**Background**

The buyer builds end-of-line packaging cells for food and consumer goods plants. It needs a palletizing robot with a gripper for closed cartons, delivered ready to bolt to the hall floor. The buyer adds the control cabinet, conveyors and fence.

**Goals**

- Carry 185 kg of cartons, besides the gripper's own weight, with the tool flange's axis up to 3,143 mm from the slewing axis.
- Arm axes at 140°/s, and turning of the load at 305°/s, with goods and gripper of up to 80 kg m².
- Slew through a full turn.
- Serve pallet positions 1,500 to 2,200 mm from the slewing axis. Carton tops lie 450 to 2,400 mm above the floor, and a 500 mm carton must pass over a finished stack.
- Grip rows of up to 1,200 x 600 mm from above, and hold them if air or power fails.
- Keep the load level within 0.2° everywhere, and repeat within ±0.5 mm.
- Stop a runaway slewing move mechanically, at full load, reach and speed.

**Constraints**

- Floor area at most 2.1 x 2.1 m. The arm alone, without gripper or anything it stands on, weighs at most 1,500 kg.
- Tool flange to ISO 9409-1-125-6-M10, since the buyer also fits its own grippers.
- 400 V three-phase, 24 V and air at 6 bar arrive at one place at the back.
- Indoors, 5 to 40 °C, with paper dust. Three shifts; routine greasing without dismantling.
- 400 a year. Factory cost aim: 40,000 euros without the cabinet.
- The maker is a medium-sized machinery builder with machining, sheet metal, welding and hardening, and with suppliers for castings, forgings, mouldings, extrusions and drive components. Neither gear-tooth grinding nor solution treatment of large castings is available.

## Design

**1. What the pallet asks of the arm**

Cartons stay upright, so three arm axes and one turning axis suffice. I take 35 kg for the gripper, so 220 kg hangs on the flange. The lower arm is 1,220 mm and the forearm 1,300 mm. Opened to 165° they span 2,498 mm; with 390 mm from slewing axis to shoulder and 255 mm from wrist to flange, the reach is 3,143 mm.

**2. Raising the shoulder above the stack**

The suction lips hang 160 + 291 mm below the wrist pivot. With the base on the floor they would rise to only 1.68 m at the 2.2 m radius, while a carton over a full stack needs 2.9 m. A longer arm would load every joint. A 1,547 mm riser instead gives at least 3,185 mm over the pallet zone, and still lets the lips down to about 355 mm.

The riser is a folded 10 mm shell on an 1,850 mm square plate with twelve M20 anchors. Its bed is faced loose to 47 mm, then levelled on resin and screwed down, so weld distortion never reaches the robot's seat.

**3. Keeping motors off the arm**

An elbow motor and reducer would weigh 40 + 49 = 89 kg and add 89 x 9.81 x 1.22 = 1,065 N m to the shoulder. So both arm motors sit on the turret, on one line. J2 turns the lower arm. J3 turns a 570 mm crank, and a rod drives the forearm's equally long tail.

With the arms at 165° the rod's lever is 570 x sin 165° = 148 mm. J3's peak of 9,300 N m then pulls 63 kN. About 170 mm beside the reducer's bearings, that would tilt them with some 11 kN m. They bear 14.1 for a moment but only 7.05 running, which leaves little in hand. A spherical roller bearing between crank and lower arm returns the pull instead. The bowed rod clears the pivots between its ends: at 165° its inner edge passes 148 + 70 = 218 mm from the shoulder's axis, where the hub takes 202 mm.

**4. Levelling without a fifth motor**

A powered wrist would hold 220 x 9.81 x 0.255 = 550 N m all day and add weight at the end. Two parallelograms level it mechanically. Their 550 mm legs rise 30°, which centres both working ranges between the dead points: J2 keeps 16° and 20° away, J3 20° and 24°.

**5. Iron near the shoulder, aluminium beyond the elbow**

Everything beyond the elbow acts on J2 at 1.22 m; the lower arm acts at about half that. So turret, lower arm, crank and drive rod are ductile iron, for stiffness, and forearm, elbow link, levelling rods and wrist are A356. These are sized for as-cast strength, as they can't be solution-treated.

**6. Four drives, one large motor type**

| Axis | Ratio | Motor speed at rated axis speed | Rated / peak torque |
|---|---|---|---|
| J1 | 169 | 3,947 rpm | 4,900 / 12,250 N m |
| J2 | 170 | 3,967 rpm | 5,780 / 16,600 N m |
| J3 | 170 | 3,967 rpm | 3,700 / 9,300 N m |
| J4 | 74 | 3,762 rpm | 750 / 2,000 N m |

All motors allow 4,000 rpm.

- J1: the loaded arm has about 3,150 kg m² (estimate), so it reaches speed in 2.44 x 3,150 / 12,250 = 0.63 s. The motor has torque left to speed up its own rotor and the gears. Goods and gripper tilt its bearings with 220 x 9.81 x 3.143 = 6.8 kN m, of 34.3. The rest would carry all 1,330 kg of the arm 2.1 m out, and most of it sits by the shoulder.
- J2: gravity asks about 5,950 N m with the lower arm level (estimate). A balancer would relieve it, but adds a wearing assembly; the cost aim decides against it.
- J3: about 3,630 N m with the forearm level (estimate), only 2% below its rating.
- J4: 2,000 / 80 = 25 rad/s², or 0.21 s to full speed; with the drive's own inertia about 0.3 s (estimate).

J1 and J4 need hollow centres for leads, so their motors stand aside and drive through spur gears. The teeth are finish-hobbed, case-hardened and polished. Their 0.16 mm backlash lies before a 37:1 reducer: on J1 it moves the flange by 0.16 / 192 / 37 x 3,143 = 0.07 mm.

**7. A full turn, with a stop**

A fixed 50 mm stop and a 40 mm dog at 385 mm radius would cost 13° of the turn. The stop pin therefore slides 52 mm either way before it meets a steel tube, 1° past the end of travel. A runaway carries ½ x 3,150 x 2.44² = 9.4 kJ. The tube should fold at about 145 kN over 67 mm, which takes 9.7 kJ. It is then replaced.

**8. Holding cartons by their tops**

Side clamps need gaps between cartons, so suction wins. Fifty cups cover 540 x 1,090 mm and hold 50 x 265 = 13,250 N. At full reach and speed the load sees 18.8 m/s² sideways. With a friction of 0.5 it needs 185 x (18.8 / 0.5 + 9.81) = 8.8 kN. That leaves a factor of 1.5, where porous cartons ask for 2, and speeding up or braking adds to the pull. So with cartons the buyer's controller must cap the sideways pull. In a row of four, ten cups straddle two cartons and don't count, which sets the cap at 9.4 m/s²: 40 x 265 / (185 x (9.4 / 0.5 + 9.81)) = 2.0. It counts at the outermost carton, which lies 0.45 m from the flange's axis. With the row along the arm, J1 then keeps its 140°/s out to 1.1 m, but only 108°/s at 2.2 m and 93°/s at full reach. J4's 305°/s alone would give 5.32² x 0.45 = 12.7 m/s², so it must keep to 262°/s, and to less while J1 turns. Other rows need caps of their own. Stems shut under uncovered cups.

A welded aluminium box is both frame and vacuum chamber. Its posts are screwed to two thick bearers, so no weld lies in the load path between posts and box.

**9. Leads through turning joints**

Ten leads rise through J1 in an acetal liner with a bell mouth of 42 mm radius. They twist 180° over 0.75 m, where the cable allows 270°. Four go on under covers along the rear rod, through the hollow elbow and wrist shafts. A rotary union with slip ring lets the tool turn ±360°.

**How the pieces are made at 400 a year**

- Sand castings for base, turret and limbs: cored hollow shapes, whose patterns cost far less than permanent moulds. Draft is mostly 1.5°, with 3 mm stock on machined faces.
- Turning for shafts, sleeves and caps; the shafts' bearing seats and the sleeves' seal tracks are ground.
- Laser-cut and folded sheet for covers; laser-cut plate and sawn bar for the gripper.
- Bought: servo motors with spring brakes and absolute encoders, cycloidal reducers, bearings, seals, ejector, rotary union, connectors and buffers.

**Order of assembly and service**

1. Weld the riser; level and screw on its bed.
2. Build J1 and the base on the upturned turret, turn them over and lift them on.
3. Join crank and lower arm, then fit both shoulder reducers.
4. Fit forearm, elbow link and drive rod.
5. Add the wrist, built on a bench, then the levelling rods.
6. Fit leads, covers and gripper; set the axes to zero with gauge pins.

Greased pivots have nipples and 0.35 bar relief valves; reducers have nipples and drain plugs. The crank bearing is sealed for life.

**Check against the brief**

| Target | Verdict |
|---|---|
| 185 kg besides the gripper | Met by J2: it is about 3% over its rating with the lower arm level, but that rating deducts gear friction, which hinders lifting and not holding. At rest its motor needs no more than 5,950 / 170 = 35 of its 40 N m. J3 has only 2% in hand, on an estimate, so its load is to be measured before release. Their peaks cover lifting. Longer stops are left to the brakes, whose torque is still to be settled with the motors' maker: J2's must hold those 35 N m |
| Reach 3,143 mm | Met |
| 140 and 305°/s | Met by motor speed, for short moments, and by J1 with a row of four out to 1.1 m; missed with that row further out, where the grip holds J1 to 108°/s at 2.2 m and 93°/s at full reach, and missed by J4, held to 262°/s, and to less when both turn together. Stronger cups or a support under the row are to be worked out, and the buyer asked whether the lower speeds do; cycle heating to be tested |
| 80 kg m² | Met; full speed in about 0.3 s (estimate) |
| Full turn | Met, ±180° |
| Pallet zone, 450 to 2,400 mm and 500 mm over it | Met, about 355 to 3,185 mm |
| Rows of 1,200 x 600 mm | Covered, with edges overhanging the cups by 55 and 30 mm; grip on real cartons to be tested |
| Hold on air or power failure | Brakes, non-return valves and normally open supply valves; to be tested |
| Level within 0.2° | Missed: about 0.31° (estimate) with the arm fully back and high, outside the pallet zone. With the lower arm fully forward and the forearm folded under, J2 is 20° from its dead point instead of 16°, which still gives about 0.31 x sin 16° / sin 20° = 0.25°. At the pallet zone's low edge J2 stands at 96°, 24° from that point, so the same sum gives about 0.21° there too. The give of turret and reducers comes on top, so closer rod lengths and an iron rear rod, which grows with the lower arm, are to be worked out, and the pallet zone is to be tested. J2 must stop short of leaning fully back, and J3 of folding fully under: the pallet zone needs 21° of J2's 44° and 106° of J3's 126°, and the limits are to be worked out with that give |
| ±0.5 mm | To be tested |
| Runaway stop | Missed on paper: the tube takes the loaded arm with 0.3 kJ to spare, but the motor's rotor and the gears bring about 2 kJ more (estimate), and a runaway motor's own 115 N m still push with up to 16,500 / 0.385 = 43 kN. Each tube must fold over at least 120 mm, not 67, for 145 x 0.12 = 17.4 kJ against 9.4 + 2 + 43 x 0.12 = 16.6 kJ, only 5% in hand on estimates; the stop block grows longer, the eyebolts beside it move, and the turret's dog must reach further out, or the pin slides off its end. A tube folds 67 of its free 100 mm, so 120 mm ask for about 180, 4.5 times its width: it may bow instead of folding. The pin's foot would also run 52 + 120 + 40 - 164 = 48 mm past its machined seat. The tube's force, width and guide and that seat are to be worked out first. To be tested |
| Floor 2.1 m square | Met, 1.85 m |
| Arm 1,500 kg | Met by the mass budget of 1,330 kg; to be weighed |
| ISO flange, supplies at one place | Met |
| Dust and temperature | Joints sealed; to be tested |
| Three shifts | Not shown: the fatigue life of the as-cast arms and the life of reducers and bearings are to be worked out for the buyer's cycle |
| Greasing without dismantling | Met |
| 40,000 euros | Not costed, which must be done before release; served by one large motor type, no balancer, sand castings and unground gears |

Trade-offs I accept:

- The gripper comes to about 45 kg, 10 over my allowance, mostly for its thick bearers. The holding torques of J2 and J3 include it.
- The gear teeth run at 17 to 20 m/s unground, so their noise is to be measured on the first arm.
- The free lead loop at the elbow tightens to about 66 mm radius with the arm fully back (estimate), where moving 12 mm cable usually asks for 7.5 x 12 = 90 mm. This one stays open: the loop must be laid wider, and its life must be tested.
- The crank bearing's 140 mm seat has only 0.02 mm play and must be gauged on every arm.

Open points, not yet in the model below:

- Longer crush tubes and dog, the closer limits of J2 and J3, the truer levelling, the stronger grip and the wider lead loop: its release waits for these.

design.py (build123d, millimetres) builds the pieces and their assembly, and ends with product, the parts list, where each made piece names the folder of its shop programs. Its other words: bodies: what moves as one, the first standing still; joins: how the copies of a body hold; joints: a tree, each at 0 in the pose drawn; stops: copies that meet at the end of a range; loops: pins that close a linkage; couples: gears, screws, belts and cables; followers: pushed along until they touch; cables: drawn only; order: each copy with the way it comes from, and how far; show: about six seconds of the product at work; stands: false if it is held, hung or bolted down; mounted: what a wall, door or bench holds; pushed: stays until it is moved on; yearly: how many are made in a year; spec: the ratings, loads, sizes and flows of such a product; drives: what moves each axis; tools: tool points with their payload; unit: two parts of one bought reducer or screw; tolerances: datums, sizes and fits that matter, by piece. Part 1 of 5:

FILE: design.py
"""Four-axis palletizing robot, 185 kg at 3143 mm, with its vacuum tool, on a welded riser."""
import contextlib
import functools
import math
from collections import defaultdict, namedtuple
from types import SimpleNamespace as Sizes

from build123d import *


# ---------------------------------------------------------------- axes
# The arm points to -x. Its left side, with the levelling rods, is -y.
LEFT, RIGHT = -1, 1
RISER_HEIGHT = 1500
BED_PLATE, BED_THICK = 50, 47  # as rolled, and as faced on both sides
SHOULDER_OUT, SHOULDER_UP = 390, 720  # J2 and J3, from J1 and from the base's sole
LOWER_ARM, FOREARM, CRANK = 1220, 1300, 570
LEG, LEG_RISE = 550, 30  # the short sides of both levelling parallelograms
LEG_X, LEG_Z = LEG * math.cos(math.radians(LEG_RISE)), LEG * math.sin(math.radians(LEG_RISE))
WRIST_OUT, WRIST_DOWN = 255, 160  # the tool face, from the wrist pivot
DRIVE_ROD_Y, FRONT_ROD_Y, REAR_ROD_Y = -40, -154, -329

# ---------------------------------------------------------------- shop standards
DRAFT = 1.5
STOCK = 3  # on machined faces of castings
LEAD_IN = 1
REST_PAD = 50  # a casting stands on it on the mill's table
PITCH = {3: 0.5, 4: 0.7, 5: 0.8, 6: 1, 8: 1.25, 10: 1.5, 12: 1.75, 16: 2, 20: 2.5}
CLEARANCE = {3: 3.4, 4: 4.5, 5: 5.5, 6: 6.6, 8: 9, 10: 11, 12: 13.5, 16: 17.5, 20: 22}  # ISO 273
HEAD = {3: 5.5, 4: 7, 5: 8.5, 6: 10, 8: 13, 10: 16, 12: 18, 16: 24, 20: 30}  # ISO 4762
SOCKET = {3: 2.5, 4: 3, 5: 4, 6: 5, 8: 6, 10: 8, 12: 10, 16: 14, 20: 17}
COUNTERBORE = {6: 11, 8: 15, 10: 18, 12: 20, 16: 26, 20: 40}
SUNK_HEAD = 2.24  # ISO 10642, times the thread
G_QUARTER = Sizes(d=13.16, pitch=1.337, drill=11.8)  # ISO 228 G1/4
GREASE_PORT = Sizes(d=10, pitch=1, drill=9)  # for the taper threads of DIN 71412 and DIN 906, M10x1, which are set with thread sealant and need no seat
PIVOT_NIPPLE, GREASE_WAY, WAY_O_RING = 6, 8, 10  # DIN 71412 M6, also of the relief valves; the way through a reducer's carrier, and its seal
ZERO_HOLE = 6  # one each side of a driven joint: the two pins of the mastering gauge go in only at its zero
J1_ZERO, J4_ZERO = 30, 180  # their angles round the upright axes; the shoulder plates name their own
SLIP, PRESS, RUNNING = 0.04, 0.03, 0.06  # off a spigot, on a pressed shaft, in a bearing
WIDE_SLIP, RING_PRESS = 0.2, 0.03  # off a reducer's spigots, and off the seat of a pressed ring

# An outline runs anticlockwise: (u, v, radius) is a rounded corner, and an Eye is a circle that it wraps.
Eye = namedtuple("Eye", "u v r")

# ---------------------------------------------------------------- bought units, inner sizes
Ring = namedtuple("Ring", "name bore outer width grams")
ARM_MOTOR = Sizes(name="Arm motor", side=174, flange=20, length=262, cover=24, encoder=84, encoder_high=34, spigot=114.3, circle=200, screw=12, screw_long=40,
                  shaft=35, shaft_long=79, end_screw=16, key=(10, 8, 50), keyway=3.3, rotor=100, bearing=Ring("6208", 40, 80, 18, 370), o_ring=130, kg=40,
                  plug=Sizes(name="Power plug", thread=40, pitch=1.5, d=46, long=96, out=32, reach=26, turn=180, amps=70, grams=390),
                  sold="AC servo motor 5.5 kW, 400 V, 40 N m at stall, 115 N m peak, 4000 rpm at most, with 24 V spring brake and absolute encoder")
WRIST_MOTOR = Sizes(name="Wrist motor", side=130, flange=14, length=128, cover=14, encoder=76, encoder_high=26, spigot=110, circle=150, screw=8, screw_long=30,
                    shaft=24, shaft_long=50, end_screw=12, key=(8, 7, 32), keyway=3.3, rotor=70, bearing=Ring("6006", 30, 55, 13, 120), o_ring=116, kg=10,
                    plug=Sizes(name="Wrist power plug", thread=23, pitch=1, d=26, long=66, out=24, reach=16, turn=-90, amps=30, grams=120),
                    sold="AC servo motor 2.5 kW, 400 V, 12 N m at stall, 32 N m peak, 4000 rpm at most, with 24 V spring brake and absolute encoder")
MOTOR_NOSE = 6  # spigot and shaft shoulder, from the flange

# Cycloidal reducers. Heights run from the carrier's face; the case's flange bears at "face".
# kg: case, carrier, one disc, one crankshaft, one main bearing, input gear. tilt: the moment that the main bearings take, running and for a moment.
# drain, dowels: where the grease way and the dowel lie on the carrier's bolt circle.
J1 = Sizes(name="J1", foot=460, hub=400, body=460, flange=520, case=(50, 112), back=55, face=85, planet=16, sun=100, hollow=84, ratio=37,
           case_circle=490, case_screw=12, case_long=50, case_count=24, hub_circle=330, hub_screw=16, hub_angles=range(0, 360, 20), drain=90, dowels=[270],
           kg=(35, 94, 7.8, 2.6, 1.6, 4.5), rated=4900, peak=12250, tilt=(34300, 78400))
J2 = Sizes(name="J2", foot=300, hub=300, body=340, flange=395, case=(10, 155), back=90, face=120, planet=18, sun=56, hollow=0, ratio=170,
           case_circle=368, case_screw=12, case_long=50, case_count=24, hub_circle=264, hub_screw=12, hub_angles=[a for a in range(0, 360, 15) if a != 270], drain=270, dowels=[],
           kg=(31, 48, 10, 2.2, 1.2, 2.6), rated=7000, peak=17500, tilt=(15000, 30000))
J3 = Sizes(name="J3", foot=224, hub=224, body=250, flange=295, case=(10, 125), back=70, face=95, planet=16, sun=56, hollow=0, ratio=170,
           case_circle=273, case_screw=10, case_long=45, case_count=24, hub_circle=200, hub_screw=12, hub_angles=[a for a in range(0, 360, 15) if a % 90 != 45 and a != 90], drain=90, dowels=[],
           kg=(13.5, 20, 4.3, 0.9, 0.85, 2.1), rated=3700, peak=9300, tilt=(7050, 14100))
J4 = Sizes(name="J4", foot=146, hub=172, body=208, flange=246, case=(8, 68), back=39, face=55, planet=8, sun=60, hollow=48, ratio=37,
           case_circle=227, case_screw=8, case_long=35, case_count=12, hub_circle=125, hub_screw=8, hub_angles=range(15, 360, 30), drain=60, dowels=[240],
           kg=(7.8, 5.9, 1.1, 0.21, 0.65, 1.3), rated=980, peak=2450, tilt=(2450, 4900))
# A hollow reducer's spigot centres it, so its dowel is a diamond pin, which only clocks it, and is captive between the floors of its holes.
# play: off the head's lands; flank: the angle of its flats to the radius.
CARRIER_PIN = Sizes(d=10, shank=11, head=11, play=0.05, land=2, flank=60)
LID = 11  # gaps and the case's lid, round the planet gears
for unit in (J1, J2, J3, J4):
    unit.top = unit.case[1] + unit.planet + LID

# Spur stages and cable tubes of the two hollow axes. J1's bearing and seal are sunk into its wheel, so that the harness comes out below the crank
J1_STAGE = Sizes(unit=J1, motor=ARM_MOTOR, module=3, pinion=28, wheel=128, wide=30, web=10, pilot=180, sunk=31, collar=220, circle=200, screw=8, towards=80, pad=240, pilot_deep=10,
                 bearing=Ring("61820", 100, 125, 13, 310), seal=Ring("", 80, 100, 10, 55), tube_bore=70, tube_long=185, tube_stub=0, tube_flange=118, tube_circle=101, washer=Ring("M16", 17, 45, 6, 64))
J4_STAGE = Sizes(unit=J4, motor=WRIST_MOTOR, module=2, pinion=50, wheel=100, wide=16, web=8, pilot=70, sunk=0, collar=100, circle=86, screw=6, towards=90, pad=152, pilot_deep=58,
                 bearing=Ring("61812", 60, 78, 10, 105), seal=Ring("", 45, 62, 8, 25), tube_bore=36, tube_long=151, tube_stub=18, tube_flange=78, tube_circle=63, washer=Ring("M12", 13, 35, 5, 32))
BACKLASH = 0.08  # off each gear's teeth, with room for their growth in the quench
for stage in (J1_STAGE, J4_STAGE):
    stage.apart = stage.module * (stage.pinion + stage.wheel) / 2
    stage.wheel_z = stage.unit.top + 2 + 1.5 * stage.screw
    stage.roof = stage.wheel_z + stage.wide + 6
    stage.bearing_z = stage.roof - 2 - stage.sunk
TUBE_FLANGE = 6
RING_RELIEF = 3  # over the turning inner ring of a centre gear's bearing
UNION = Sizes(d=58, collar=16, high=88, air=46, signal=70, towards=30, screw=5, screws=[(-10, -58), (10, -58)])  # on the J4 tube's stub, from its collar's rim

# ---------------------------------------------------------------- pivots, inner sizes
# In a fork: half widths of the eye, and of the cheeks inside and outside. shim: the bore of shims and spigot, which the bearing's cage runs in.
ROD_PIVOT = Sizes(name="Rod", eye=32, inside=36, outside=72, sleeve=17, bearing=Ring("32008", 40, 68, 19, 270), shim=61, seal=Ring("", 50, 68, 8, 30), cap=110, circle=88, screws=8)
WRIST_PIVOT = Sizes(name="Wrist", eye=84, inside=88, outside=150, sleeve=28, bearing=Ring("32013", 65, 100, 23, 630), shim=92, seal=Ring("", 75, 100, 10, 62), cap=146, circle=124, screws=4)
ELBOW_PIVOT = Sizes(name="Elbow", eye=110, inside=115, outside=165, sleeve=18, bearing=Ring("32016", 80, 125, 29, 1270), shim=115, seal=Ring("", 100, 120, 8, 62), cap=184, circle=158, screws=6)
CAP_THICK, CAP_SCREW = 8, 6
SEAL_SHOULDER, EYE_SHOULDER, CAP_SHOULDER = 4, 3, 2  # each seal is pressed against one, on its air side: in a fork, in an eye or hub, in a cap
END_COVER, END_COVER_STEP = 8, 5  # an end cover's depth, and how much wider its seat is than the shaft's bore
RELIEF_WAY = 3  # through a cap's spigot to a relief valve
SHIM = 1  # a pack of rings under each cap, picked to give the preload
CUP_SHARE = 0.76  # of a taper roller bearing's width
# On an overhung pin: heights run from the lug's face towards the rod.
PIN = Sizes(gap=3, eye=56, boss=84, shoulder=16, bearing=Ring("32006", 30, 55, 17, 170), shim=49, seal=Ring("", 35, 47, 7, 12), head=88, head_circle=66, head_screws=8,
            cap=80, cap_circle=67, cap_screws=4, short=50, long=80, washer=J4_STAGE.washer)
PIN_REACH = PIN.gap + PIN.eye / 2  # from a lug's face to the rod's middle
LUG_EYE = 60

# ---------------------------------------------------------------- riser
FLOOR_PLATE, FLOOR_THICK, ANCHOR_PITCH, ANCHOR_HOLE = 1850, 20, 840, 22
ANCHOR_CIRCLE, ANCHOR_COUNT = 1320, 8  # these hold the shell's foot down, and four more the plate's corners
SHELL_CORNERS = [(550, 190), (400, 450), (220, 550)]  # one quarter
SHELL_THICK, SHELL_BEND = 10, 16
TOP_THICK, TOP_HOLE = 20, 300
TOP_OUTLINE = [(570, -210, 60), (440, -520, 120), (230, -570, 60), (-330, -570, 60), (-600, -450, 120), (-700, -230, 120),
               (-700, 230, 120), (-600, 450, 120), (-330, 570, 60), (230, 570, 60), (440, 520, 120), (570, 210, 60)]
BED_OUTLINE = [(510, -340, 30), (510, 340, 30), (-400, 340, 30), (-400, -340, 30)]
RISER_RIBS, RISER_RIB_DEEP, SLOT_WELDS = (-190, 190), 200, (-250, -100, 100, 250)  # from wall to wall under the bed
BED_SCREWS, BED_POCKET = [(sx * x, sy * y) for x, y in ((130, 150), (130, 270), (280, 50), (280, 165)) for sx in (-1, 1) for sy in (-1, 1)], (34, 22)  # either side of each rib

# ---------------------------------------------------------------- base, from J1's axis at its sole
SOLE_OUTLINE = [(478, -305, 30), (478, 305, 30), (-328, 305, 50), (-328, -305, 50)]
BASE_SIDE = [(474, 290, 35), (340, 290, 35), (340, 190, 20), (215, 190, 20), (140, 290, 60), (-140, 290, 60), (-300, 130, 60)]
SOLE_THICK, BASE_HIGH, BASE_WALL, BASE_ROOF, BASE_SEAT, BASE_DECK, BASE_MOUTH = 35, 235, 16, 30, 280, 35, 270
BASE_BOLTS = [(sx * x, sy * y) for x, y in ((232, 268), (290, 236)) for sx in (-1, 1) for sy in (-1, 1)]
BASE_DOWELS = [(-225, -232), (-225, 232)]  # a round pin and a diamond pin
EYEBOLT = Sizes(thread=16, long=27, collar=35, collar_high=12, outer=63, bore=35, centre=32)  # DIN 580
# The J1 stop stands at the back. The turret's dog pushes its pin along a slot, until its foot meets a crush tube 1 degree past either end of a full turn.
J1_STOP = Sizes(x=385, sole=BASE_HIGH + 3, wide=120, high=55, end=25, pad=328, pin=50, pin_high=88, root=2, foot=70, foot_long=80, foot_high=40, travel=52, play=0.5,
                screws=[(x, y) for x in (-47, 47) for y in (-145, -45, 45, 145)], dowels=[(x, y) for x in (-47, 47) for y in (-95, 95)])
CRUSH_TUBE = Sizes(d=40, wall=4, long=112, floor=12, z=25, screw=8)
STOP_CHANNEL = 2 * (J1_STOP.travel + CRUSH_TUBE.long) + J1_STOP.foot_long
PANEL = Sizes(x=482, z=125, wide=450, high=170, thick=5, rim=24, power=-104, signal=-28, air=-176, board=32, cells=138)

# ---------------------------------------------------------------- turret, from the shoulder
CHEEK_IN, CHEEK_OUT = 228, 275
SPACER_THICK, PLATE_OUT, CARRIER_Y = 15, 313, 285
J2_PLATE = Sizes(unit=J2, side=RIGHT, outer=480, bore=404, circle=442, screws=14, boss=310, zero=75)
J3_PLATE = Sizes(unit=J3, side=LEFT, outer=380, bore=302, circle=336, screws=14, boss=250, zero=75)
PLATE_STEP = 3  # from the boss round the motor down to the rim
PLATE_THREADS = [-6, 0, 6, 174, 180, 186, 97, 277]  # angles of M6 holes in the rim: six for brackets, and two to jack the plate off
LEFT_CHEEK = [(-165, -60, 30), (-105, -235, 40), (130, -345, 60), (535, -345, 20), (528, -200, 200), (500, -40, 200), Eye(LEG_X, LEG_Z, LUG_EYE), (355, 180, 25), (0, 180, 20)]
RIGHT_CHEEK = [(-190, -110, 30), (-105, -255, 40), (130, -345, 60), (400, -345, 20), (400, -216, 20), (315, -216, 25), (205, -70, 30)]
CHEEK_WINDOW = [(200, -200, 30), (405, -200, 25), (405, 10, 30), (365, 62, 30), (255, 62, 30), (205, 5, 30)]
CHEEK_PANELS = [[(112, 162, 7), (185, 82, 10), (255, 82, 10), (255, 162, 10)],
                [(275, 82, 10), (380, 82, 20), (420, 40, 10), (492, 40, 10), (510, 205, 10), (412, 212, 10), (368, 162, 25), (275, 162, 10)],
                [(-75, -195, 7), (-80, -226, 10), (135, -326, 40), (515, -326, 10), (515, -300, 10), (180, -300, 20), (180, -115, 7), (90, -195, 90)]]
PANEL_DEEP = 12
HARNESS_HOLE = (462, -195, 46)
TURRET_SOLE = BASE_SEAT + J1.face - SHOULDER_UP
DECK_FLANGE, DECK_DOME, DECK_TOP = 540, 476, -232
# The cradle is a cored box that joins both cheeks to the gear case and the nose, and rises to a buttress on the right
CRADLE_TOP, CRADLE_WALL, CRADLE_ROUND, BUTTRESS_Y, BUTTRESS_BORE = -236, 22, 12, 185, 416
CRADLE = [(-80, -279, 8), (130, -345, 40), (500, -345, 8), (500, -219, 10), (313, -219, 25), (195, -62, 8), (-12, -214, 8), (-54, -214, 8)]
CRADLE_TROUGH = [(-19, CRADLE_TOP, 14), (560, CRADLE_TOP, 14), (560, 0, 14), (60, 0, 14)]
HEEL_WELL, HEEL_WELL_Y = [(-30, -268, 14), (70, -300, 60), (260, -300, 14), (260, -178, 14), (0, -178, 14)], (-22, 126)
CRADLE_ROOM, CRADLE_DOOR, CRADLE_HATCH = [(15, -286, 13), (108, -314, 30), (300, -314, 0), (300, -258, 0), (15, -258, 13)], (64, 30, 14, 98, -279), (60, 100, -105)
STOP_RADIUS, STOP_ANGLE, STOP_PAD = 246, 158, (66, 150, 6)  # the nose buffers, from the shoulder and the upright, and the raised pad round them
# Coves lead the cheeks' twist into the nose: each one's plan, and its radii from the shoulder
NOSE_HAUNCHES = [([(-45, 155, 0), (-31, 155, 0), (-31, 224, 64), (38, 224, 0), (38, 232, 0), (-45, 232, 0)], 208, 238),
                 ([(-45, 180, 0), (-31, 180, 0), (-31, 229, 40), (12, 229, 0), (12, 236, 0), (-45, 236, 0)], 238, 264),
                 ([(-45, -238, 0), (24, -238, 0), (24, -229, 0), (-31, -229, 52), (-31, -174, 0), (-45, -174, 0)], 162, 226)]
SIDE_DOG = [(300, -340, 6), (305, -392, 8), (370, -392, 6), (378, -412, 6), (415, -412, 6), (423, -392, 6), (450, -392, 8), (455, -340, 6)]
FRONT_DOG = [(18, -292, 6), (35, -368, 10), (-25, -372, 6), (-25, -390, 6), (112, -390, 6), (112, -325, 6)]
DOG_Y = 70  # the front dog's flanks
DOG_NIB, DOG_NIB_WIDE = [(-23, -385, 2), (-20, -424, 6), (45, -424, 10), (108, -385, 1)], 40
DOG_NIB_FLANK = [(DOG_NIB_WIDE / 2, -430, 0), (DOG_NIB_WIDE / 2, -388, 6), (DOG_NIB_WIDE / 2 + 10, -388, 0), (DOG_NIB_WIDE / 2 + 10, -380, 0)]
DOG_NIB_FACE = DOG_NIB_FLANK + [(-y, z, r) for y, z, r in reversed(DOG_NIB_FLANK)]
CRANK_STOP_RADIUS, CRANK_STOP_Y = 184, -135  # the buffer for the crank's lug, on a step of the nose
NOSE_STEP = [(-30, 158, 4), (-30, 232, 4), (-72, 232, 4), (-66, 158, 8)]  # seen from the shoulder, as the haunches are
DECK_STOP = (258, -126, 11)  # the boss of the buffer under the crank: x, y and height
# The liner hangs from the deck in the J1 cable tube and turns with the turret, so the leads lie still on its bell mouth
LINER = Sizes(z=DECK_TOP + 3, bore=60, outer=68, long=227, bell=42, heel=3, hub=120, hub_deep=24.5, flange=176, thick=6, edge=2, circle=158, screws=4)

# ---------------------------------------------------------------- lower arm, from the shoulder
LOWER_HUB, LOWER_FRONT, LOWER_BACK, LOWER_WALL, LOWER_PARTING = 202, -168, 40, 11, 52
ELBOW_BOSS = 190
LOWER_NAPE = [(LOWER_BACK, 740), (88, 1000)]
LOWER_SIDE = [Eye(0, 0, LOWER_HUB), (128, 168, 60), (LOWER_BACK, 300, 120), (*LOWER_NAPE[0], 300), (*LOWER_NAPE[1], 400), Eye(0, LOWER_ARM, 102), (LOWER_FRONT, 950, 300), (LOWER_FRONT, 150, 80)]
LOWER_FACE = [(162, -300, 0), (162, 1400, 0), (-162, 1400, 0), (-162, 930, 70), (-55, 770, 90), (-55, 330, 150), (-85, 170, 150), (-85, -300, 0)]
LOWER_CROTCH = [(-260, 1020, 0), (-25, 1020, 40), (110, 868, 0), (260, 868, 0), (260, 1400, 0), (-260, 1400, 0)]
LOWER_WINDOWS, LOWER_WINDOW = (305, 520, 740), (130, 92)
FRONT_LUG = [(-150, 101, 8), (-150, 228, 8), (-234, 158, 8)]
REAR_LUG, REAR_PAD = [(70, 170, 8), (124, 268, 8), (30, 305, 8)], (40, 34, 9, LOWER_BACK - 6, 375)
HEEL, HEEL_TURN, HEEL_RADIUS = [(-78, 160, 4), (-78, 256, 6), (-106, 248, 10), (-150, 105, 4)], 208.5, 229  # its buffers meet the back of the nose
FRONT_BUFFER_Z, REAR_BUFFER_ALONG = 910, 90
# A sealed spherical roller bearing joins crank and lower arm on the shoulder's axis. The drive rod's pull returns through it, and does not tilt the reducers.
# Its outer ring floats in the arm, in a sliding fit. y: the face of the crank's boss
TIE = Sizes(bearing=Ring("BS2-2216-2RS", 80, 140, 40, 2400), y=-84, housing=166, room=60, boss=100, pilot=10, head=92, head_high=6, circle=52, screws=6, screw=10, screw_long=70)
BUFFER = Sizes(d=48, high=22, low=15, stud=10, long=14)

# ---------------------------------------------------------------- crank and rods, from their first pivots
CRANK_HUB, CRANK_BACK, CRANK_PARTING = 304, -98, -104
CRANK_SIDE = [(60, -125, 20), (300, -150, 250), Eye(CRANK, 0, 54), (300, -25, 350), (60, 50, 20)]
CRANK_PLAN = [(0, -150, 0), (330, -150, 150), (490, -107, 100), (700, -107, 0), (700, 27, 0), (425, 27, 50), (285, -101, 70), (0, -101, 0)]
CRANK_WINDOW = [(312, -116, 10), (432, -86, 10), (432, -7, 9)]
CRANK_CROTCH, CRANK_COVE = 462, 12
CRANK_LUG, CRANK_LUG_TURN = [(0, 135, 8), (70, 120, 8), (34, 202, 8), (0, 206, 8)], 34  # it meets its buffer before the forearm's back meets the wrist's frame
BOW_IN, BOW_OUT, BOW_KNEE, DRIVE_ROD_THICK, DRIVE_ROD_WEB, DRIVE_ROD_RIM = 70, 196, 265, 58, 14, 15
LEVEL_ROD_DEEP, LEVEL_ROD_THICK = 52, 30
FRONT_ROD_BOSSES = (165, FOREARM - 165)

# ---------------------------------------------------------------- forearm, from the elbow
FORE_SIDE = [Eye(-FOREARM, 0, 66), (-1070, -80, 300), (-215, 98, 130), Eye(0, 0, 108), (165, 5, 60), (445, 5, 90), Eye(CRANK, 0, 54), (235, 272, 380), (-270, 272, 300), (-1100, 60, 300)]
FORE_PLAN = [(-1450, -81, 0), (-340, -81, 400), (-110, -107, 400), (700, -107, 0), (700, 27, 0), (450, 27, 300), (150, 107, 300), (-110, 107, 400), (-340, 81, 400), (-1450, 81, 0)]
FORE_ROOM = [(-1215, -58, 15), (-1070, -68, 290), (-212, 111, 140), Eye(0, 0, 95), (160, 18, 70), (420, 18, 15), (420, 137, 15), (231, 260, 370), (-268, 260, 290), (-1099, 48, 310), (-1215, 50, 15)]
FORE_WALL, FORE_HUB, FORE_HUB_GAP = 12, 130, 62
TAIL_CROTCH, TAIL_COVE = 460, 35  # the round root of the tail's fork
FORE_STRUT = Sizes(bore=88, outer=104, slit=70)  # an open tube from hub to hub bears the elbow nut's force
FORE_WINDOWS, FORE_WINDOW = (-450, -730, -1010), (125, 76)
TAIL_LUG = [(250, 18, 4), (385, -24, 6), (412, -24, 6), (425, 18, 4)]
FORE_PADS = [(-1180, 76), (-610, 196), (-180, 282), (20, 282)]  # for equipment on the arm's back
FORE_FEED_RIB = Sizes(wide=32, down=38, start=34, edge=6, root=3)  # under the roof, from each pad to the riser on the right flank; down: from the pad's face
FORE_CLAMPS = [(-450, 135), (-1010, 8)]  # of the harness, inside the right wall

# ---------------------------------------------------------------- elbow link, from the elbow
LINK_IN, LINK_OUT, LINK_PARTING, LINK_HUB, LINK_HUB_FACE, LINK_SHOULDER = -208, -272, -250, 170, -175, -188
LINK_WEB, LINK_HEAD_ROOM = 12, 96
LINK_SIDE = [Eye(-LEG_X, LEG_Z, 72), Eye(0, 0, 132), (150, -20, 60), Eye(LEG_X, LEG_Z, 66), (190, 152, 200), (-70, 152, 120)]
LINK_FRONT_POCKET = [(-432, 192, 14), (-118, -42, 14), (-105, 70, 120), (-58, 130, 14), (-385, 286, 14)]
LINK_INNER_POCKET = [Eye(-375, 215, 42), Eye(0, 0, 110), (135, -2, 60), Eye(390, 210, 40), (200, 122, 220), (-80, 122, 150)]  # ends short of both lugs, so that the rims carry them
LINK_SEAL = Ring("", 90, 110, 8, 55)
LINK_APART = 6  # between the link's two bearings
CONE_SHIM, CUP_SHIM = Ring("", 80.1, 94, SHIM, 15), Ring("", ELBOW_PIVOT.shim, 124.8, SHIM, 14)  # packs that set their preload, and the cap's grip on their cups
LINK_COVER = Sizes(outer=226, circle=196, screws=4, seal=Ring("", 70, 85, 8, 32))
ELBOW_NUT = Ring("KM16", 80, 105, 15, 400)  # DIN 981, M80x2
TAB_WASHER = Sizes(name="MB16", rim=95, outer=112, thick=1.8, tab=10, under_tab=76.5, grams=46)  # DIN 5406
SHAFT_LOCK = Sizes(elbow=80, wrist=58, screw=12, long=30, dog=8.5, dog_long=6, slot=(14, 8.6), deep=4)  # ISO 4028 screws clock both hollow shafts in the forearm by a slot along them
ELBOW_BORE, ELBOW_WINDOW, ELBOW_WINDOW_RISE = 60, (84, 42), 50  # the harness's way

# ---------------------------------------------------------------- wrist, from its pivot
FLANGE = Sizes(outer=160, thick=35, circle=125, screw=10, screws=6, pilot=80, pilot_deep=8, dowel=10, bore=40)  # ISO 9409-1-125-6-M10
J4_Z = FLANGE.thick - WRIST_DOWN
WRIST_SOLE, WRIST_DECK, WRIST_CASE, WRIST_BOSS, WRIST_PAD = J4_Z + J4.face, 22, 258, 152, 134
WRIST_BORE, WRIST_WINDOW, WRIST_WINDOW_Z, WRIST_END_SEAL = 50, (72, 42), 8, Ring("", 60, 80, 8, 38)  # the harness's way
WRIST_FRAME_Y, WRIST_PARTING = (-134, -88), -100
WRIST_SIDE = [(-335, -67, 12), Eye(0, 0, 67), (-105, 72, 60), (-415, 305, 80), Eye(-LEG_X, LEG_Z, LUG_EYE), (-478, 175, 100), (-340, -30, 30)]
WRIST_WINDOWS = [[(-345, 45, 14), (-322, 45, 10), (-322, 196, 14), (-395, 248, 16), (-445, 188, 20)], [(-268, 52, 14), (-128, 52, 10), (-268, 160, 16)]]
WRIST_POCKETS = [[(-312, -52, 8), (-258, -52, 8), (-258, 24, 8), (-352, 24, 8)], [(-244, -52, 8), (-182, -52, 8), (-182, 24, 8), (-244, 24, 8)],
                 [(-168, -52, 8), (-84, -52, 8), (-84, 24, 8), (-168, 24, 8)]]
WRIST_ARM = [(-215, -67, 12), Eye(0, 0, 67), (-110, 20, 80), (-215, 20, 12)]
WRIST_HAUNCH, WRIST_HAUNCH_Y = [(-215, -67, 12), (-20, -67, 12), (-20, -2, 12), (-215, -2, 12)], 140  # on the right arm, from the motor's tower to the boss
WRIST_FLOOR_THICK, WRIST_FLOOR_Z, WRIST_CROTCH, WRIST_COVE = 16, WRIST_SOLE + 13, -85, 40  # between the two arms
WRIST_BROW = [(-484, 215, 4), (-492, 200, 4), (-372, 10, 4), (-345, 10, 4), (-466, 215, 4)]
BROW_FACE = [(-100, -20, 0), (40, -20, 0), (-74, 225, 0), (-100, 225, 0)]
BROW_WINDOW = [(-84, 40, 8), (-14, 40, 8), (-84, 175, 6)]

# ---------------------------------------------------------------- cable covers
COVER_THICK, COVER_SCREW, COVER_BOSS = 2, 6, 18
COVER_LIP = (14, -30)  # length and angle of the flare where a loop leaves a cover
TURRET_COVER_Y, ROD_COVER_Y, HOOD_Y, HOOD_RISE = -326, -388, -360, 34
ROD_COVER_FROM, ROD_COVER_TO = 140, 1075
TIE_HOLE, TIE_PITCH = 5, 12
CABLE_CLAMP = Sizes(bore=30, centre=20, foot=12, screws=[(0, -27), (0, 27)])
TRUNK_CLAMP = Sizes(bore=60, centre=36, foot=12, screws=[(0, -42), (0, 42)], x=262, z=62)  # for all ten leads, in the base
BRACKET_THICK, BRACKET_WIDE, BRACKET_FOOT, WRIST_CLAMP_RISE = 3, 74, 30, 100

# ---------------------------------------------------------------- vacuum tool, down from the tool face
MOUNT, MOUNT_THICK = 320, 15
POST, POST_PITCH, POST_LONG = 40, 272, 187
BEARER, POST_ROOM = 70, 12  # the width of the two ribs that the posts are screwed to; lid and cup plate keep clear of posts and washers
SHELF_THICK, SHELF_DOWN = 5, 125
TRAY = Sizes(wide=560, long=1100, rail=5, high=50, lid=3, bar=20, room=25)
CUP_PLATE = Sizes(wide=670, long=1300, thick=4)
RIBS, CUP_ROWS, PLUG_ROWS, PLUG_WELD = range(-220, 221, 110), range(-495, 496, 110), range(110, 441, 110), 12
CUPS = [(x, y) for x in RIBS for y in CUP_ROWS]
CUP = Sizes(d=100, newtons=265)
TOOL_WASHER = Ring("M10", 10.5, 28, 4, 16)
EJECTOR = Sizes(long=190, wide=110, high=58, foot=8, pad=15, ports=(-55, 55), port=22, screws=[(x, y) for x in (-46, 46) for y in (-82, 82)])
EJECTOR_TURN = Rot(0, 0, 90)  # its ports open either side of the middle rib


# ================================================================ sketches and features
def plane_at(axis, level):
    """The sketch plane square to an axis: (y, z) for x, (x, z) for y, (x, y) for z."""
    return {"x": Plane.YZ.offset(level), "y": Plane.XZ.offset(-level), "z": Plane.XY.offset(level)}[axis]


def sketch(outline, plane=Plane.XY, inset=0):
    """A face of straights and tangent arcs, drawn in by inset."""
    wrap = [node.r if isinstance(node, Eye) else 0 for node in outline]
    if len(outline) == 1:
        return plane * Face(Wire.make_circle(wrap[0] - inset, Plane((*outline[0][:2], 0))))
    spots = [Vector(node[0], node[1]) for node in outline]
    runs = [b - a for a, b in zip(spots, spots[1:] + spots[:1])]
    headings = [math.atan2(run.Y, run.X) + math.asin((a - b) / run.length) for run, a, b in zip(runs, wrap, wrap[1:] + wrap[:1])]
    corners = []
    for k, node in enumerate(outline):
        turn = (headings[k] - headings[k - 1]) % math.tau
        if wrap[k]:
            centre, radius = spots[k], wrap[k] - inset
        else:
            turn -= math.tau * (turn > math.pi)
            radius = math.copysign(max(node[2] - inset * math.copysign(1, turn), node[2] / 2), turn) if node[2] else 0
            middle = headings[k - 1] + turn / 2
            centre = spots[k] - Vector(math.sin(middle), -math.cos(middle)) * ((radius + inset) / math.cos(turn / 2))
        corners.append([centre + Vector(math.sin(a), -math.cos(a)) * radius for a in (headings[k - 1] + turn * share for share in (0, 0.5, 1))])
    edges = []
    for corner, following in zip(corners, corners[1:] + corners[:1]):
        if (corner[2] - corner[0]).length > 1e-6:
            edges.append(Edge.make_three_point_arc(*corner))
        edges.append(Edge.make_line(corner[2], following[0]))
    return plane * Face(Wire(edges))


def oblong(wide, high, radius, u=0, v=0):
    return [(u + su * wide / 2, v + sv * high / 2, radius) for su, sv in ((1, -1), (1, 1), (-1, 1), (-1, -1))]


def disc(d, u=0, v=0):
    return [Eye(u, v, d / 2)]


def prism(outline, low, high, axis="y", inset=0):
    """A straight extrusion between two levels."""
    return Solid.extrude(sketch(outline, plane_at(axis, low), inset), plane_at(axis, high).origin - plane_at(axis, low).origin)


def drafted(outline, low, high, parting, edge=0, axis="y", inset=0, draft=DRAFT):
    """An extrusion that narrows away from the parting. Its ends off the parting have their edges rounded."""
    widest = min(max(parting, low), high)
    levels = sorted({low, widest, high})
    body = Solid.make_loft([sketch(outline, plane_at(axis, h), inset + abs(h - widest) * math.tan(math.radians(draft))).outer_wire() for h in levels], ruled=True)
    ends = [e for e in body.edges() if any(abs(tuple(e @ 0.5)["xyz".index(axis)] - h) < 1e-4 for h in levels if h != widest)]
    return body.fillet(edge, ends) if edge else body


def opening(outline, low, high, waist, axis="y"):
    """A cast hole or window: narrowest at the waist, where the two halves of the sand meet."""
    waist = min(max(waist, low), high)
    return Solid.make_loft([sketch(outline, plane_at(axis, h), -abs(h - waist) * math.tan(math.radians(DRAFT))).outer_wire() for h in sorted({low, waist, high})], ruled=True)


def sculpted(side, plan, plan_axis, parting, edge, inset=0, side_inset=0):
    """A limb: its drafted side view, trimmed to its plan or front view, with the edges between the two rounded."""
    trim = prism(plan, -2000, 2000, plan_axis, inset)
    span = trim.bounding_box()
    body = (drafted(side, span.min.Y - 5, span.max.Y + 5, parting, inset=side_inset) & trim).solid()
    flanks = [e for face in body.faces() if abs(face.normal_at().Y) > 0.2 for e in face.edges()]
    return body.fillet(edge, [e for e in flanks if flanks.count(e) == 1])


def corners_of(profile):
    """The half section of a round piece, from (diameter, z) corners; a third number chamfers that corner."""
    spots, points = [Vector(p[0] / 2, 0, p[1]) for p in profile], []
    for k, corner in enumerate(profile):
        beside = (spots[k - 1], spots[(k + 1) % len(spots)])
        points += [spots[k] + (other - spots[k]).normalized() * corner[2] for other in beside] if len(corner) > 2 else [spots[k]]
    return points


def section(profile):
    return Face(Wire.make_polygon(corners_of(profile)))


def spun(profile):
    return Solid.revolve(section(profile), 360, Axis.Z)


def tube(bore, outer, low, high, edge=0):
    """The profile of a plain ring or rod."""
    return [(d, z, edge) if d and edge else (d, z) for d, z in ((bore, low), (outer, low), (outer, high), (bore, high))]


FLIP = Rot(180, 0, 0)


def up(z):
    return Pos(0, 0, z)


def facing(side, y=0, x=0, z=0):
    """A place whose z points to the left or to the right."""
    return Pos(x, y, z) * Rot(-90 * side, 0, 0)


def looking(angle, x=0, y=0, z=0):
    """A place whose z leans forward from the upright by an angle."""
    return Pos(x, y, z) * Rot(0, -angle, 0)


def on_draft(place, y, parting):
    """A place on a drafted wall, from its place on the wall's outline."""
    return place * Pos(0, y, -abs(y - parting) * math.tan(math.radians(DRAFT))) * Rot(-math.copysign(DRAFT, y - parting), 0, 0)


def circle_of(place, d, angles, first=0):
    """Places on a bolt circle: a count, or their angles."""
    angles = [360 * k / angles for k in range(angles)] if isinstance(angles, int) else angles
    return [place * Rot(0, 0, first + a) * Pos(d / 2, 0, 0) for a in angles]


def spots_on(place, points):
    return [place * Pos(u, v, 0) for u, v in points]


def way_of(place):
    return [round(v, 6) + 0 for v in Plane(place).z_dir]


# Machined features. Each stands at a place on the face where it starts, with z pointing out of the metal.
Seat = namedtuple("Seat", "place d deep cast fit lead_in", defaults=(False, True))  # a round face or bore; cast: the hole that is there before
Drilled = namedtuple("Drilled", "place d deep tap pitch thread flat sink ream", defaults=(0, 0, 0, False, 0, 0))


def pad(place, d, cast=0):
    """The stock on a round face."""
    return Seat(place * up(STOCK + 1), d, STOCK + 1, cast)


def tapped(places, size, thread):
    return [Drilled(p, round(size - PITCH[size] + 0.01, 1), thread + 3 * PITCH[size], size, PITCH[size], thread) for p in places]


def plain(places, size, deep):
    return [Drilled(p, CLEARANCE[size], deep + 1) for p in places]


def sunk(places, size, deep):
    return [Drilled(p, CLEARANCE[size], deep + 1, sink=round(SUNK_HEAD * size, 2)) for p in places]


def spot_faced(places, d, above):
    return [Seat(p * up(above), d, above, 0) for p in places]


def counterbored(places, size, deep):
    """The head's seat lies one size down, so that the head is flush."""
    return [Drilled(p, COUNTERBORE[size], size, flat=True) for p in places] + plain(places, size, deep)


def reamed(places, d, deep):
    return [Drilled(p, d - (0.5 if d > 13 else 0.2), deep, ream=d) for p in places]


def clamp_holes(spots, *walls):
    """Along y through walls, each from its outer face to its inner. The casting is screwed to the mill's table by them."""
    return [Drilled(facing(LEFT if outer < inner else RIGHT, outer, x, z), CLEARANCE[6], abs(inner - outer)) for x, z in spots for outer, inner in walls]


def grease_ports(places, deep):
    return [Drilled(p, GREASE_PORT.drill, deep, GREASE_PORT.d, GREASE_PORT.pitch, 11) for p in places]


def nipple_holes(places, deep):
    return [hole._replace(deep=deep) for hole in tapped(places, PIVOT_NIPPLE, 8)]


def zero_holes(*places):
    return reamed([place * up(0.3) for place in places], ZERO_HOLE, 9)


def carrier_spots(unit, face):
    """Where a carrier's grease way and its dowels lie, from its face."""
    return circle_of(face, unit.hub_circle, [unit.drain])[0], circle_of(face, unit.hub_circle, unit.dowels)


def drain_holes(unit, face, plug):
    """In what a hollow reducer stands on: down from the carrier's grease way, out to the plug, and the dowel's hole."""
    way, dowels = carrier_spots(unit, face)
    across, _, down = (way.inverse() * plug).position
    return grease_ports([plug], round(across) + 3) + [Drilled(way, GREASE_WAY, round(-down))] + reamed(dowels, CARRIER_PIN.d, CARRIER_PIN.shank)


def room_of(cut):
    """What a seat or a hole takes away."""
    if isinstance(cut, Seat):
        mouth = [(cut.d, -LEAD_IN), (cut.d + 2 * LEAD_IN, 0)] if cut.fit and cut.lead_in else [(cut.d, 0)]
        return spun([(0, -cut.deep), (cut.d, -cut.deep), *mouth, (0, 0)]).moved(cut.place)
    mouth = [(cut.d, 0)]
    if cut.tap:
        mouth = [(cut.d, -cut.thread), (cut.tap, -cut.thread), (cut.tap, 0.3)]
    if cut.ream:
        mouth = [(cut.ream, -cut.deep), (cut.ream, 0)]
    if cut.sink:
        mouth = [(cut.d, (cut.d - cut.sink) / 2), (cut.sink, 0)]
    point = 0 if cut.flat else cut.d / 2 / math.tan(math.radians(59))
    return spun([(0, -cut.deep - point), (cut.d, -cut.deep), *mouth, (0, mouth[-1][1])]).moved(cut.place)


def take(*solids):
    add(list(solids), mode=Mode.SUBTRACT)


def blend(casting, solids, radius):
    """Adds to a casting, and rounds the corners where they meet."""
    add(solids)
    fillet(casting.edges(Select.NEW), radius)


def machine(cuts):
    if cuts:
        take(*map(room_of, cuts))


# ================================================================ castings
def cheek_faces(pivot, x=0, z=0, y=0):
    return [facing(side, y + side * pivot.outside, x, z) for side in (LEFT, RIGHT)]


def fork_bosses(pivot, d, x=0, z=0, y=0):
    """The two bearing bosses of a fork, with their stock."""
    return [drafted(disc(d, x, z), *sorted((y + side * pivot.inside, y + side * (pivot.outside + STOCK))), y) for side in (LEFT, RIGHT)]


def fork_gap(pivot, crotch, cove, y=0):
    """The gap between a fork's cheeks, from its crotch outward."""
    return prism(oblong(400, 2 * pivot.inside, cove, crotch + 200, y), -300, 300, "z")


def fork_openings(pivot, x=0, z=0, y=0):
    return [opening(disc(pivot.seal.outer - 10, x, z), *sorted((y + side * (pivot.inside - 1), y + side * (pivot.outside + 5))), y) for side in (LEFT, RIGHT)]


def fork_seats(pivot, d, **where):
    """Each cheek's face, and its bore for cup and seal, which stops at the seal's shoulder."""
    bore, cast, deep = pivot.bearing.outer, pivot.seal.outer - 10, pivot.outside - pivot.inside - SEAL_SHOULDER
    step = (pivot.seal.width + LEAD_IN) * (pivot.seal.outer < bore)
    return [seat for face in cheek_faces(pivot, **where)
            for seat in (pad(face, d + 2, cast), Seat(face, bore, deep - step, cast, True), Seat(face * up(step - deep), pivot.seal.outer, step, cast, True)) if seat.deep]


def fork_holes(pivot, **where):
    return [hole for face in cheek_faces(pivot, **where) for hole in tapped(circle_of(face, pivot.circle, pivot.screws), CAP_SCREW, 14)]


def nipple_levels(pivot, y=0):
    """In each cheek, between its seal and its cup."""
    return [y + side * (pivot.eye + pivot.sleeve + ((1 - CUP_SHARE) * pivot.bearing.width - 1) / 2) for side in (LEFT, RIGHT)]


def fork_nipples(pivot, d, angle, x=0, y=0, levels=None):
    """On the two bosses of a fork."""
    return [on_draft(looking(angle, x) * up(d / 2), level, y + math.copysign(pivot.inside, level - y)) for level in levels or nipple_levels(pivot, y)]


def lug_seats(face, thick, front, back):
    """Both faces of a lug, and the bore for its overhung pin."""
    cast = PIN.seal.bore - 9
    return [pad(face, front, cast), Seat(face, PIN.seal.bore, thick + 1, cast, True), pad(face * up(-thick) * FLIP, back, cast)]


def lug_holes(face, thick):
    return tapped(circle_of(face * up(-thick) * FLIP, PIN.head_circle, PIN.head_screws), CAP_SCREW, 14)


def rest_pad(x, low, high):
    """On top of the lug of a levelling rod."""
    return prism(oblong(REST_PAD, 16, 2, x, LEG_Z + LUG_EYE - 7), low, high)


def cover_bosses(screws, root):
    """Posts that carry a cable cover, from the level where they start."""
    return [drafted(disc(COVER_BOSS + 2, p.position.X, p.position.Z), p.position.Y, root, root) for p in screws]


def clamp_pad(place):
    return place * prism(oblong(22, 74, 5), -10, 0, "z")


def cover_seats(place, screws):
    """Where a cover's screws enter its posts."""
    return [p * up(COVER_THICK) * FLIP for p in spots_on(place, screws)]


# ---- base
BASE_OUTLINE = BASE_SIDE + [(x, -y, r) for x, y, r in reversed(BASE_SIDE)]
PANEL_PLACE = Pos(PANEL.x, 0, PANEL.z) * Plane.YZ.location
PANEL_SCREWS = [(u, v * (PANEL.high - PANEL.rim) / 2) for u in (-200, -70, 70, 200) for v in (-1, 1)]
BASE_PILOT = 5
BASE_BOLT_SEATS = spots_on(up(SOLE_THICK - 2), BASE_BOLTS)
J1_HUB_SEATS = circle_of(up(BASE_SEAT - BASE_DECK) * FLIP, J1.hub_circle, J1.hub_angles)
BASE_EARTH = Rot(0, 0, -10) * Pos(150, 0, BASE_SEAT - BASE_DECK) * Rot(0, 180, 0)  # on a bare spot face
J1_DRAIN, BASE_ZERO = (Rot(0, 0, angle) * Pos(J1.foot / 2 + 16, 0, BASE_SEAT - 18) * Rot(0, 90, 0) for angle in (J1.drain, J1_ZERO))
BASE_BRACKET = Pos(TRUNK_CLAMP.x, TRUNK_CLAMP.centre + BRACKET_THICK, TRUNK_CLAMP.z) * facing(LEFT)
BASE_BRACKET_SEATS = spots_on(Pos(TRUNK_CLAMP.x, TRUNK_CLAMP.centre - 20, BASE_HIGH - BASE_ROOF) * FLIP, [(-25, 0), (25, 0)])
J1_STOP_PLACE = Pos(J1_STOP.x, 0, J1_STOP.sole)
EYEBOLTS = [Pos(x, side * y, z) * Rot(0, 0, side * turn) for x, y, z, turn in ((-300, 192, SOLE_THICK - 2, 45), (412, 249, BASE_HIGH - 2, 0)) for side in (LEFT, RIGHT)]

BASE_TOP_SEATS = [pad(up(BASE_SEAT + BASE_PILOT), J1.foot + 36, BASE_MOUTH), Seat(up(BASE_SEAT + BASE_PILOT), J1.foot, BASE_PILOT, BASE_MOUTH, True),
                  *[pad(J1_STOP_PLACE * Pos(0, k * J1_STOP.pad / 8), J1_STOP.wide + 38) for k in (-3, -1, 1, 3)], *spot_faced(EYEBOLTS[2:], EYEBOLT.collar + 3, 3)]
BASE_FOOT_SEATS = spot_faced(BASE_BOLT_SEATS, COUNTERBORE[20], 3) + spot_faced(EYEBOLTS[:2], EYEBOLT.collar + 3, 3)
BASE_SEATS = BASE_TOP_SEATS + BASE_FOOT_SEATS + spot_faced(J1_HUB_SEATS, COUNTERBORE[J1.hub_screw], 3) + spot_faced([BASE_EARTH], 32, 3)
BASE_CLAMPS = plain(spots_on(up(BASE_HIGH), [(x, side * y) for x, y in ((440, 205), (-110, 240)) for side in (LEFT, RIGHT)]), 6, BASE_ROOF + 2)  # for the mill's table
BASE_HOLES = (plain(BASE_BOLT_SEATS, 20, SOLE_THICK) + plain(J1_HUB_SEATS, J1.hub_screw, BASE_DECK) + tapped([BASE_EARTH], 5, 12)
              + reamed(spots_on(FLIP, BASE_DOWELS), 16, 22) + tapped(spots_on(PANEL_PLACE, PANEL_SCREWS), COVER_SCREW, 12)
              + drain_holes(J1, up(BASE_SEAT), J1_DRAIN) + zero_holes(BASE_ZERO)
              + tapped(EYEBOLTS, EYEBOLT.thread, SOLE_THICK + 3) + tapped(spots_on(J1_STOP_PLACE, J1_STOP.screws), 12, BASE_ROOF + 7)
              + tapped(BASE_BRACKET_SEATS, COVER_SCREW, 12))
BASE_STOP_DOWELS = reamed(spots_on(J1_STOP_PLACE, J1_STOP.dowels), 16, 20)


@functools.cache
def base_casting():
    with BuildPart() as base:
        add(drafted(SOLE_OUTLINE, -STOCK, SOLE_THICK, -STOCK, 6, "z"))
        add(drafted(BASE_OUTLINE, 0, BASE_HIGH, 0, 20, "z"))
        blend(base, drafted(disc(J1.foot + 34), BASE_HIGH - 25, BASE_SEAT + BASE_PILOT + STOCK, 0, axis="z"), 10)
        add(prism(oblong(PANEL.wide, PANEL.high, 10, v=PANEL.z), PANEL.x - 24, PANEL.x, "x"))
        add(drafted(oblong(J1_STOP.wide + 4, J1_STOP.pad, 10, J1_STOP.x), BASE_HIGH - 5, J1_STOP.sole + STOCK, 0, axis="z"))
        take(drafted(BASE_OUTLINE, -STOCK - 1, BASE_HIGH - BASE_ROOF, -STOCK - 1, 8, "z", BASE_WALL))
        take(drafted(disc(J1.foot - 30), 100, BASE_SEAT - BASE_DECK - 2, 0, 10, "z"))
        take(opening(disc(BASE_MOUTH), BASE_HIGH, BASE_SEAT + 20, BASE_SEAT + 20, "z"))
        take(prism(oblong(PANEL.wide - 2 * PANEL.rim, PANEL.high - 2 * PANEL.rim, 12, v=PANEL.z), PANEL.x - 45, PANEL.x + 1, "x"))
    return base.part


def make_base():
    with BuildPart() as base:
        add(base_casting())
        split(bisect_by=Plane.XY)
        machine(BASE_SEATS)
        machine(BASE_HOLES + BASE_STOP_DOWELS + BASE_CLAMPS)
    return base.part


# ---- turret
def motor_place(stage, carrier):
    """The motor's flange of a hollow axis, from its reducer's place."""
    return carrier * Rot(0, 0, stage.towards) * Pos(stage.apart, 0, stage.pad) * Rot(0, 0, -stage.towards)


def gear_room(stage, deck):
    """The cored room of a hollow axis, from its reducer's place."""
    unit, room = stage.unit, max(stage.unit.hub + 22, stage.module * (stage.wheel + 2) + 8)
    neck = stage.seal.outer - 8
    return [(0, unit.face - 10), (unit.body - 8, unit.face - 10), (unit.body - 8, unit.case[1] + 3), (room, unit.case[1] + 4), (room, stage.roof, 3),
            (stage.bearing.outer + 30, stage.roof), (stage.bearing.outer + 20, stage.bearing_z - STOCK), (neck, stage.bearing_z - STOCK), (neck, deck + 20), (0, deck + 20)]


def pinion_room(stage):
    """The cored room under the motor, from its flange."""
    under = stage.wheel_z - stage.pad
    return [(0, under - 25), (60, under - 25), (68, under - 9), (stage.motor.spigot - 8, under - 9, 2), (stage.motor.spigot - 8, 10), (0, 10)]


def case_screws(unit, face):
    return circle_of(face, unit.case_circle, unit.case_count, 180 / unit.case_count)


def gear_case_seats(stage, carrier, sole, deck):
    unit, motor, neck = stage.unit, motor_place(stage, carrier), stage.seal.outer - 8
    below, roof = carrier * up(unit.face) * FLIP, carrier * up(stage.bearing_z) * FLIP
    return [pad(below, sole, unit.body - 8), Seat(below, unit.body, unit.case[1] - unit.face + 4, unit.body - 8, True),
            pad(roof, stage.bearing.outer + 32, neck), Seat(roof, stage.bearing.outer - RING_PRESS, stage.bearing.width, neck, True),
            Seat(roof * up(-stage.bearing.width), (stage.bearing.bore + stage.bearing.outer) // 2 + 1, RING_RELIEF, neck, True, lead_in=False),
            Seat(roof * up(-stage.bearing.width - RING_RELIEF), stage.seal.outer, deck - stage.bearing_z - stage.bearing.width - RING_RELIEF + 1, neck, True),
            pad(motor, round(1.42 * stage.motor.side), stage.motor.spigot - 8), Seat(motor, stage.motor.spigot, stage.pilot_deep, stage.motor.spigot - 8, True)]


def gear_case_holes(stage, carrier):
    unit, motor = stage.unit, stage.motor
    return (tapped(case_screws(unit, carrier * up(unit.face) * FLIP), unit.case_screw, unit.case_long - unit.face + unit.back + 3)
            + tapped(circle_of(motor_place(stage, carrier), motor.circle, 4, 45), motor.screw, 2 * motor.screw + 2))


J1_CARRIER = Pos(SHOULDER_OUT, 0, BASE_SEAT - SHOULDER_UP)
J1_MOTOR = motor_place(J1_STAGE, J1_CARRIER)
J1_NECK = J1_STAGE.tube_long - 3
TURRET_LUG = facing(LEFT, REAR_ROD_Y + PIN_REACH, LEG_X, LEG_Z)
TURRET_COVER = facing(RIGHT, TURRET_COVER_Y, HARNESS_HOLE[0])
TURRET_COVER_SCREWS = [(-30, 0), (28, 0), (-30, 130), (30, 130), (-12, 276), (-250, 276), (-250, 224)]
NOSE_BUFFERS = [looking(STOP_ANGLE, y=y) * up(radius) * Rot(0, 90, 0) * up(-BUFFER.high - 8) for y, radius in ((12, STOP_RADIUS), (92, STOP_RADIUS), (CRANK_STOP_Y, CRANK_STOP_RADIUS))]
NOSE_PAD = Pos((NOSE_BUFFERS[1].position - NOSE_BUFFERS[0].position) / 2) * NOSE_BUFFERS[0]
DECK_BUFFER = Pos(DECK_STOP) * up(DECK_TOP)
J2_CABLE_CLAMP = facing(RIGHT, CHEEK_OUT - STOCK, 235, -250)
J1_CABLE_CLAMP = J1_MOTOR * Pos(95, 0, -21) * Rot(0, 90, 0)
J1_PORTS = spots_on(Pos(SHOULDER_OUT, 0, DECK_TOP), [(160, -50), (180, 15)])  # grease nipple and vent
LINER_PLACE = Pos(SHOULDER_OUT, 0, LINER.z)
LEAD_TURNS = {"J1": 34, "J2": 122, "J3": -99, "wrist": -45}  # the ways in which the branches leave the liner
DECK_CLAMPS = {axis: Pos(SHOULDER_OUT, 0, DECK_TOP) * Rot(0, 0, LEAD_TURNS[axis]) * Pos(out, 4) for axis, out in (("J1", 145), ("J2", 115))}
DECK_CLAMPS |= {axis: Pos(x, -156, DECK_TOP) * Rot(0, 0, -90) for axis, x in (("J3", 370), ("wrist", HARNESS_HOLE[0]))}  # all four beside the crank's sweep
TURRET_SEATS = gear_case_seats(J1_STAGE, J1_CARRIER, DECK_FLANGE + 2, J1_NECK) + lug_seats(TURRET_LUG, PIN.long, 98, 98)
TURRET_SEATS += [pad(LINER_PLACE, LINER.flange + 10, LINER.hub - 10), Seat(LINER_PLACE, LINER.hub, LINER.z - J1_CARRIER.position.Z - J1_NECK, J1_STAGE.seal.outer - 8, True)]
TURRET_HOLES = (gear_case_holes(J1_STAGE, J1_CARRIER) + lug_holes(TURRET_LUG, PIN.long) + grease_ports(J1_PORTS, 18)
                + tapped(cover_seats(TURRET_COVER, TURRET_COVER_SCREWS) + [p for clamp in (J1_CABLE_CLAMP, J2_CABLE_CLAMP) for p in spots_on(clamp, CABLE_CLAMP.screws)], COVER_SCREW, 12)
                + tapped([p for clamp in DECK_CLAMPS.values() for p in spots_on(clamp, CABLE_CLAMP.screws)], COVER_SCREW, 10) + tapped(circle_of(LINER_PLACE, LINER.circle, LINER.screws), 5, 12)
                + tapped([*NOSE_BUFFERS, DECK_BUFFER], BUFFER.stud, 17) + zero_holes(J1_CARRIER * Rot(0, 0, J1_ZERO) * Pos(DECK_FLANGE / 2, 0, J1.face + 14) * Rot(0, 90, 0)))
CRADLE_CLAMPS = plain([Pos(x, y) * wall for x in (30, 55, 80, 105) for y in (-200, -160, 166) for wall in (up(CRADLE_TOP), up(-340) * FLIP)], 6, 54)  # for the mill's table
PAD_CLAMPS = plain(circle_of(J1_MOTOR * up(STOCK), ARM_MOTOR.circle, (45, 135)), 6, 46)  # under two of the motor's screws
TURRET_CLAMPS = clamp_holes([(HARNESS_HOLE[0] + x, z) for x in (-22, 22) for z in (-25, -52, -78, -105)], (-CHEEK_OUT, 5 - CHEEK_IN))  # for the mill's table, under the cable cover
for plate in (J2_PLATE, J3_PLATE):
    plate.face = facing(plate.side, plate.side * CHEEK_OUT)
    TURRET_SEATS += [pad(plate.face, plate.outer + 8, plate.bore - 10), Seat(plate.face, plate.bore, CHEEK_OUT - CHEEK_IN + 6, plate.bore - 10, True)]
    plate.holes = circle_of(plate.face, plate.circle, plate.screws, 90)
    TURRET_HOLES += [hole._replace(deep=CHEEK_OUT - CHEEK_IN + 6) for hole in tapped(plate.holes, 12, 27)]
    TURRET_HOLES += zero_holes(looking(plate.zero, y=plate.side * (CHEEK_IN + 8)) * up(plate.outer / 2 + 3))


def cradle_hollow(outline, plan):
    """A room of the cradle, up to the gear case's wall, with all its corners rounded."""
    room = (prism(outline, *plan) - prism(disc(DECK_DOME + 4, SHOULDER_OUT), -400, 0, "z") - prism(oblong(200, 600, 0, 345), -400, 0, "z")).solid()
    return room.fillet(CRADLE_ROUND - 2, room.edges())


def cradle():
    with BuildPart() as box:
        add(prism(CRADLE, -CHEEK_IN - 12, CHEEK_IN + 12))
        take(drafted(CRADLE_TROUGH, -CHEEK_IN, BUTTRESS_Y, 0, CRADLE_ROUND, draft=0), drafted(disc(BUTTRESS_BORE), 0, CHEEK_IN - 5, 0, 6, draft=0))
        blend(box, drafted(FRONT_DOG, -DOG_Y, DOG_Y, 0, 4, draft=0), 8)
    return box.part
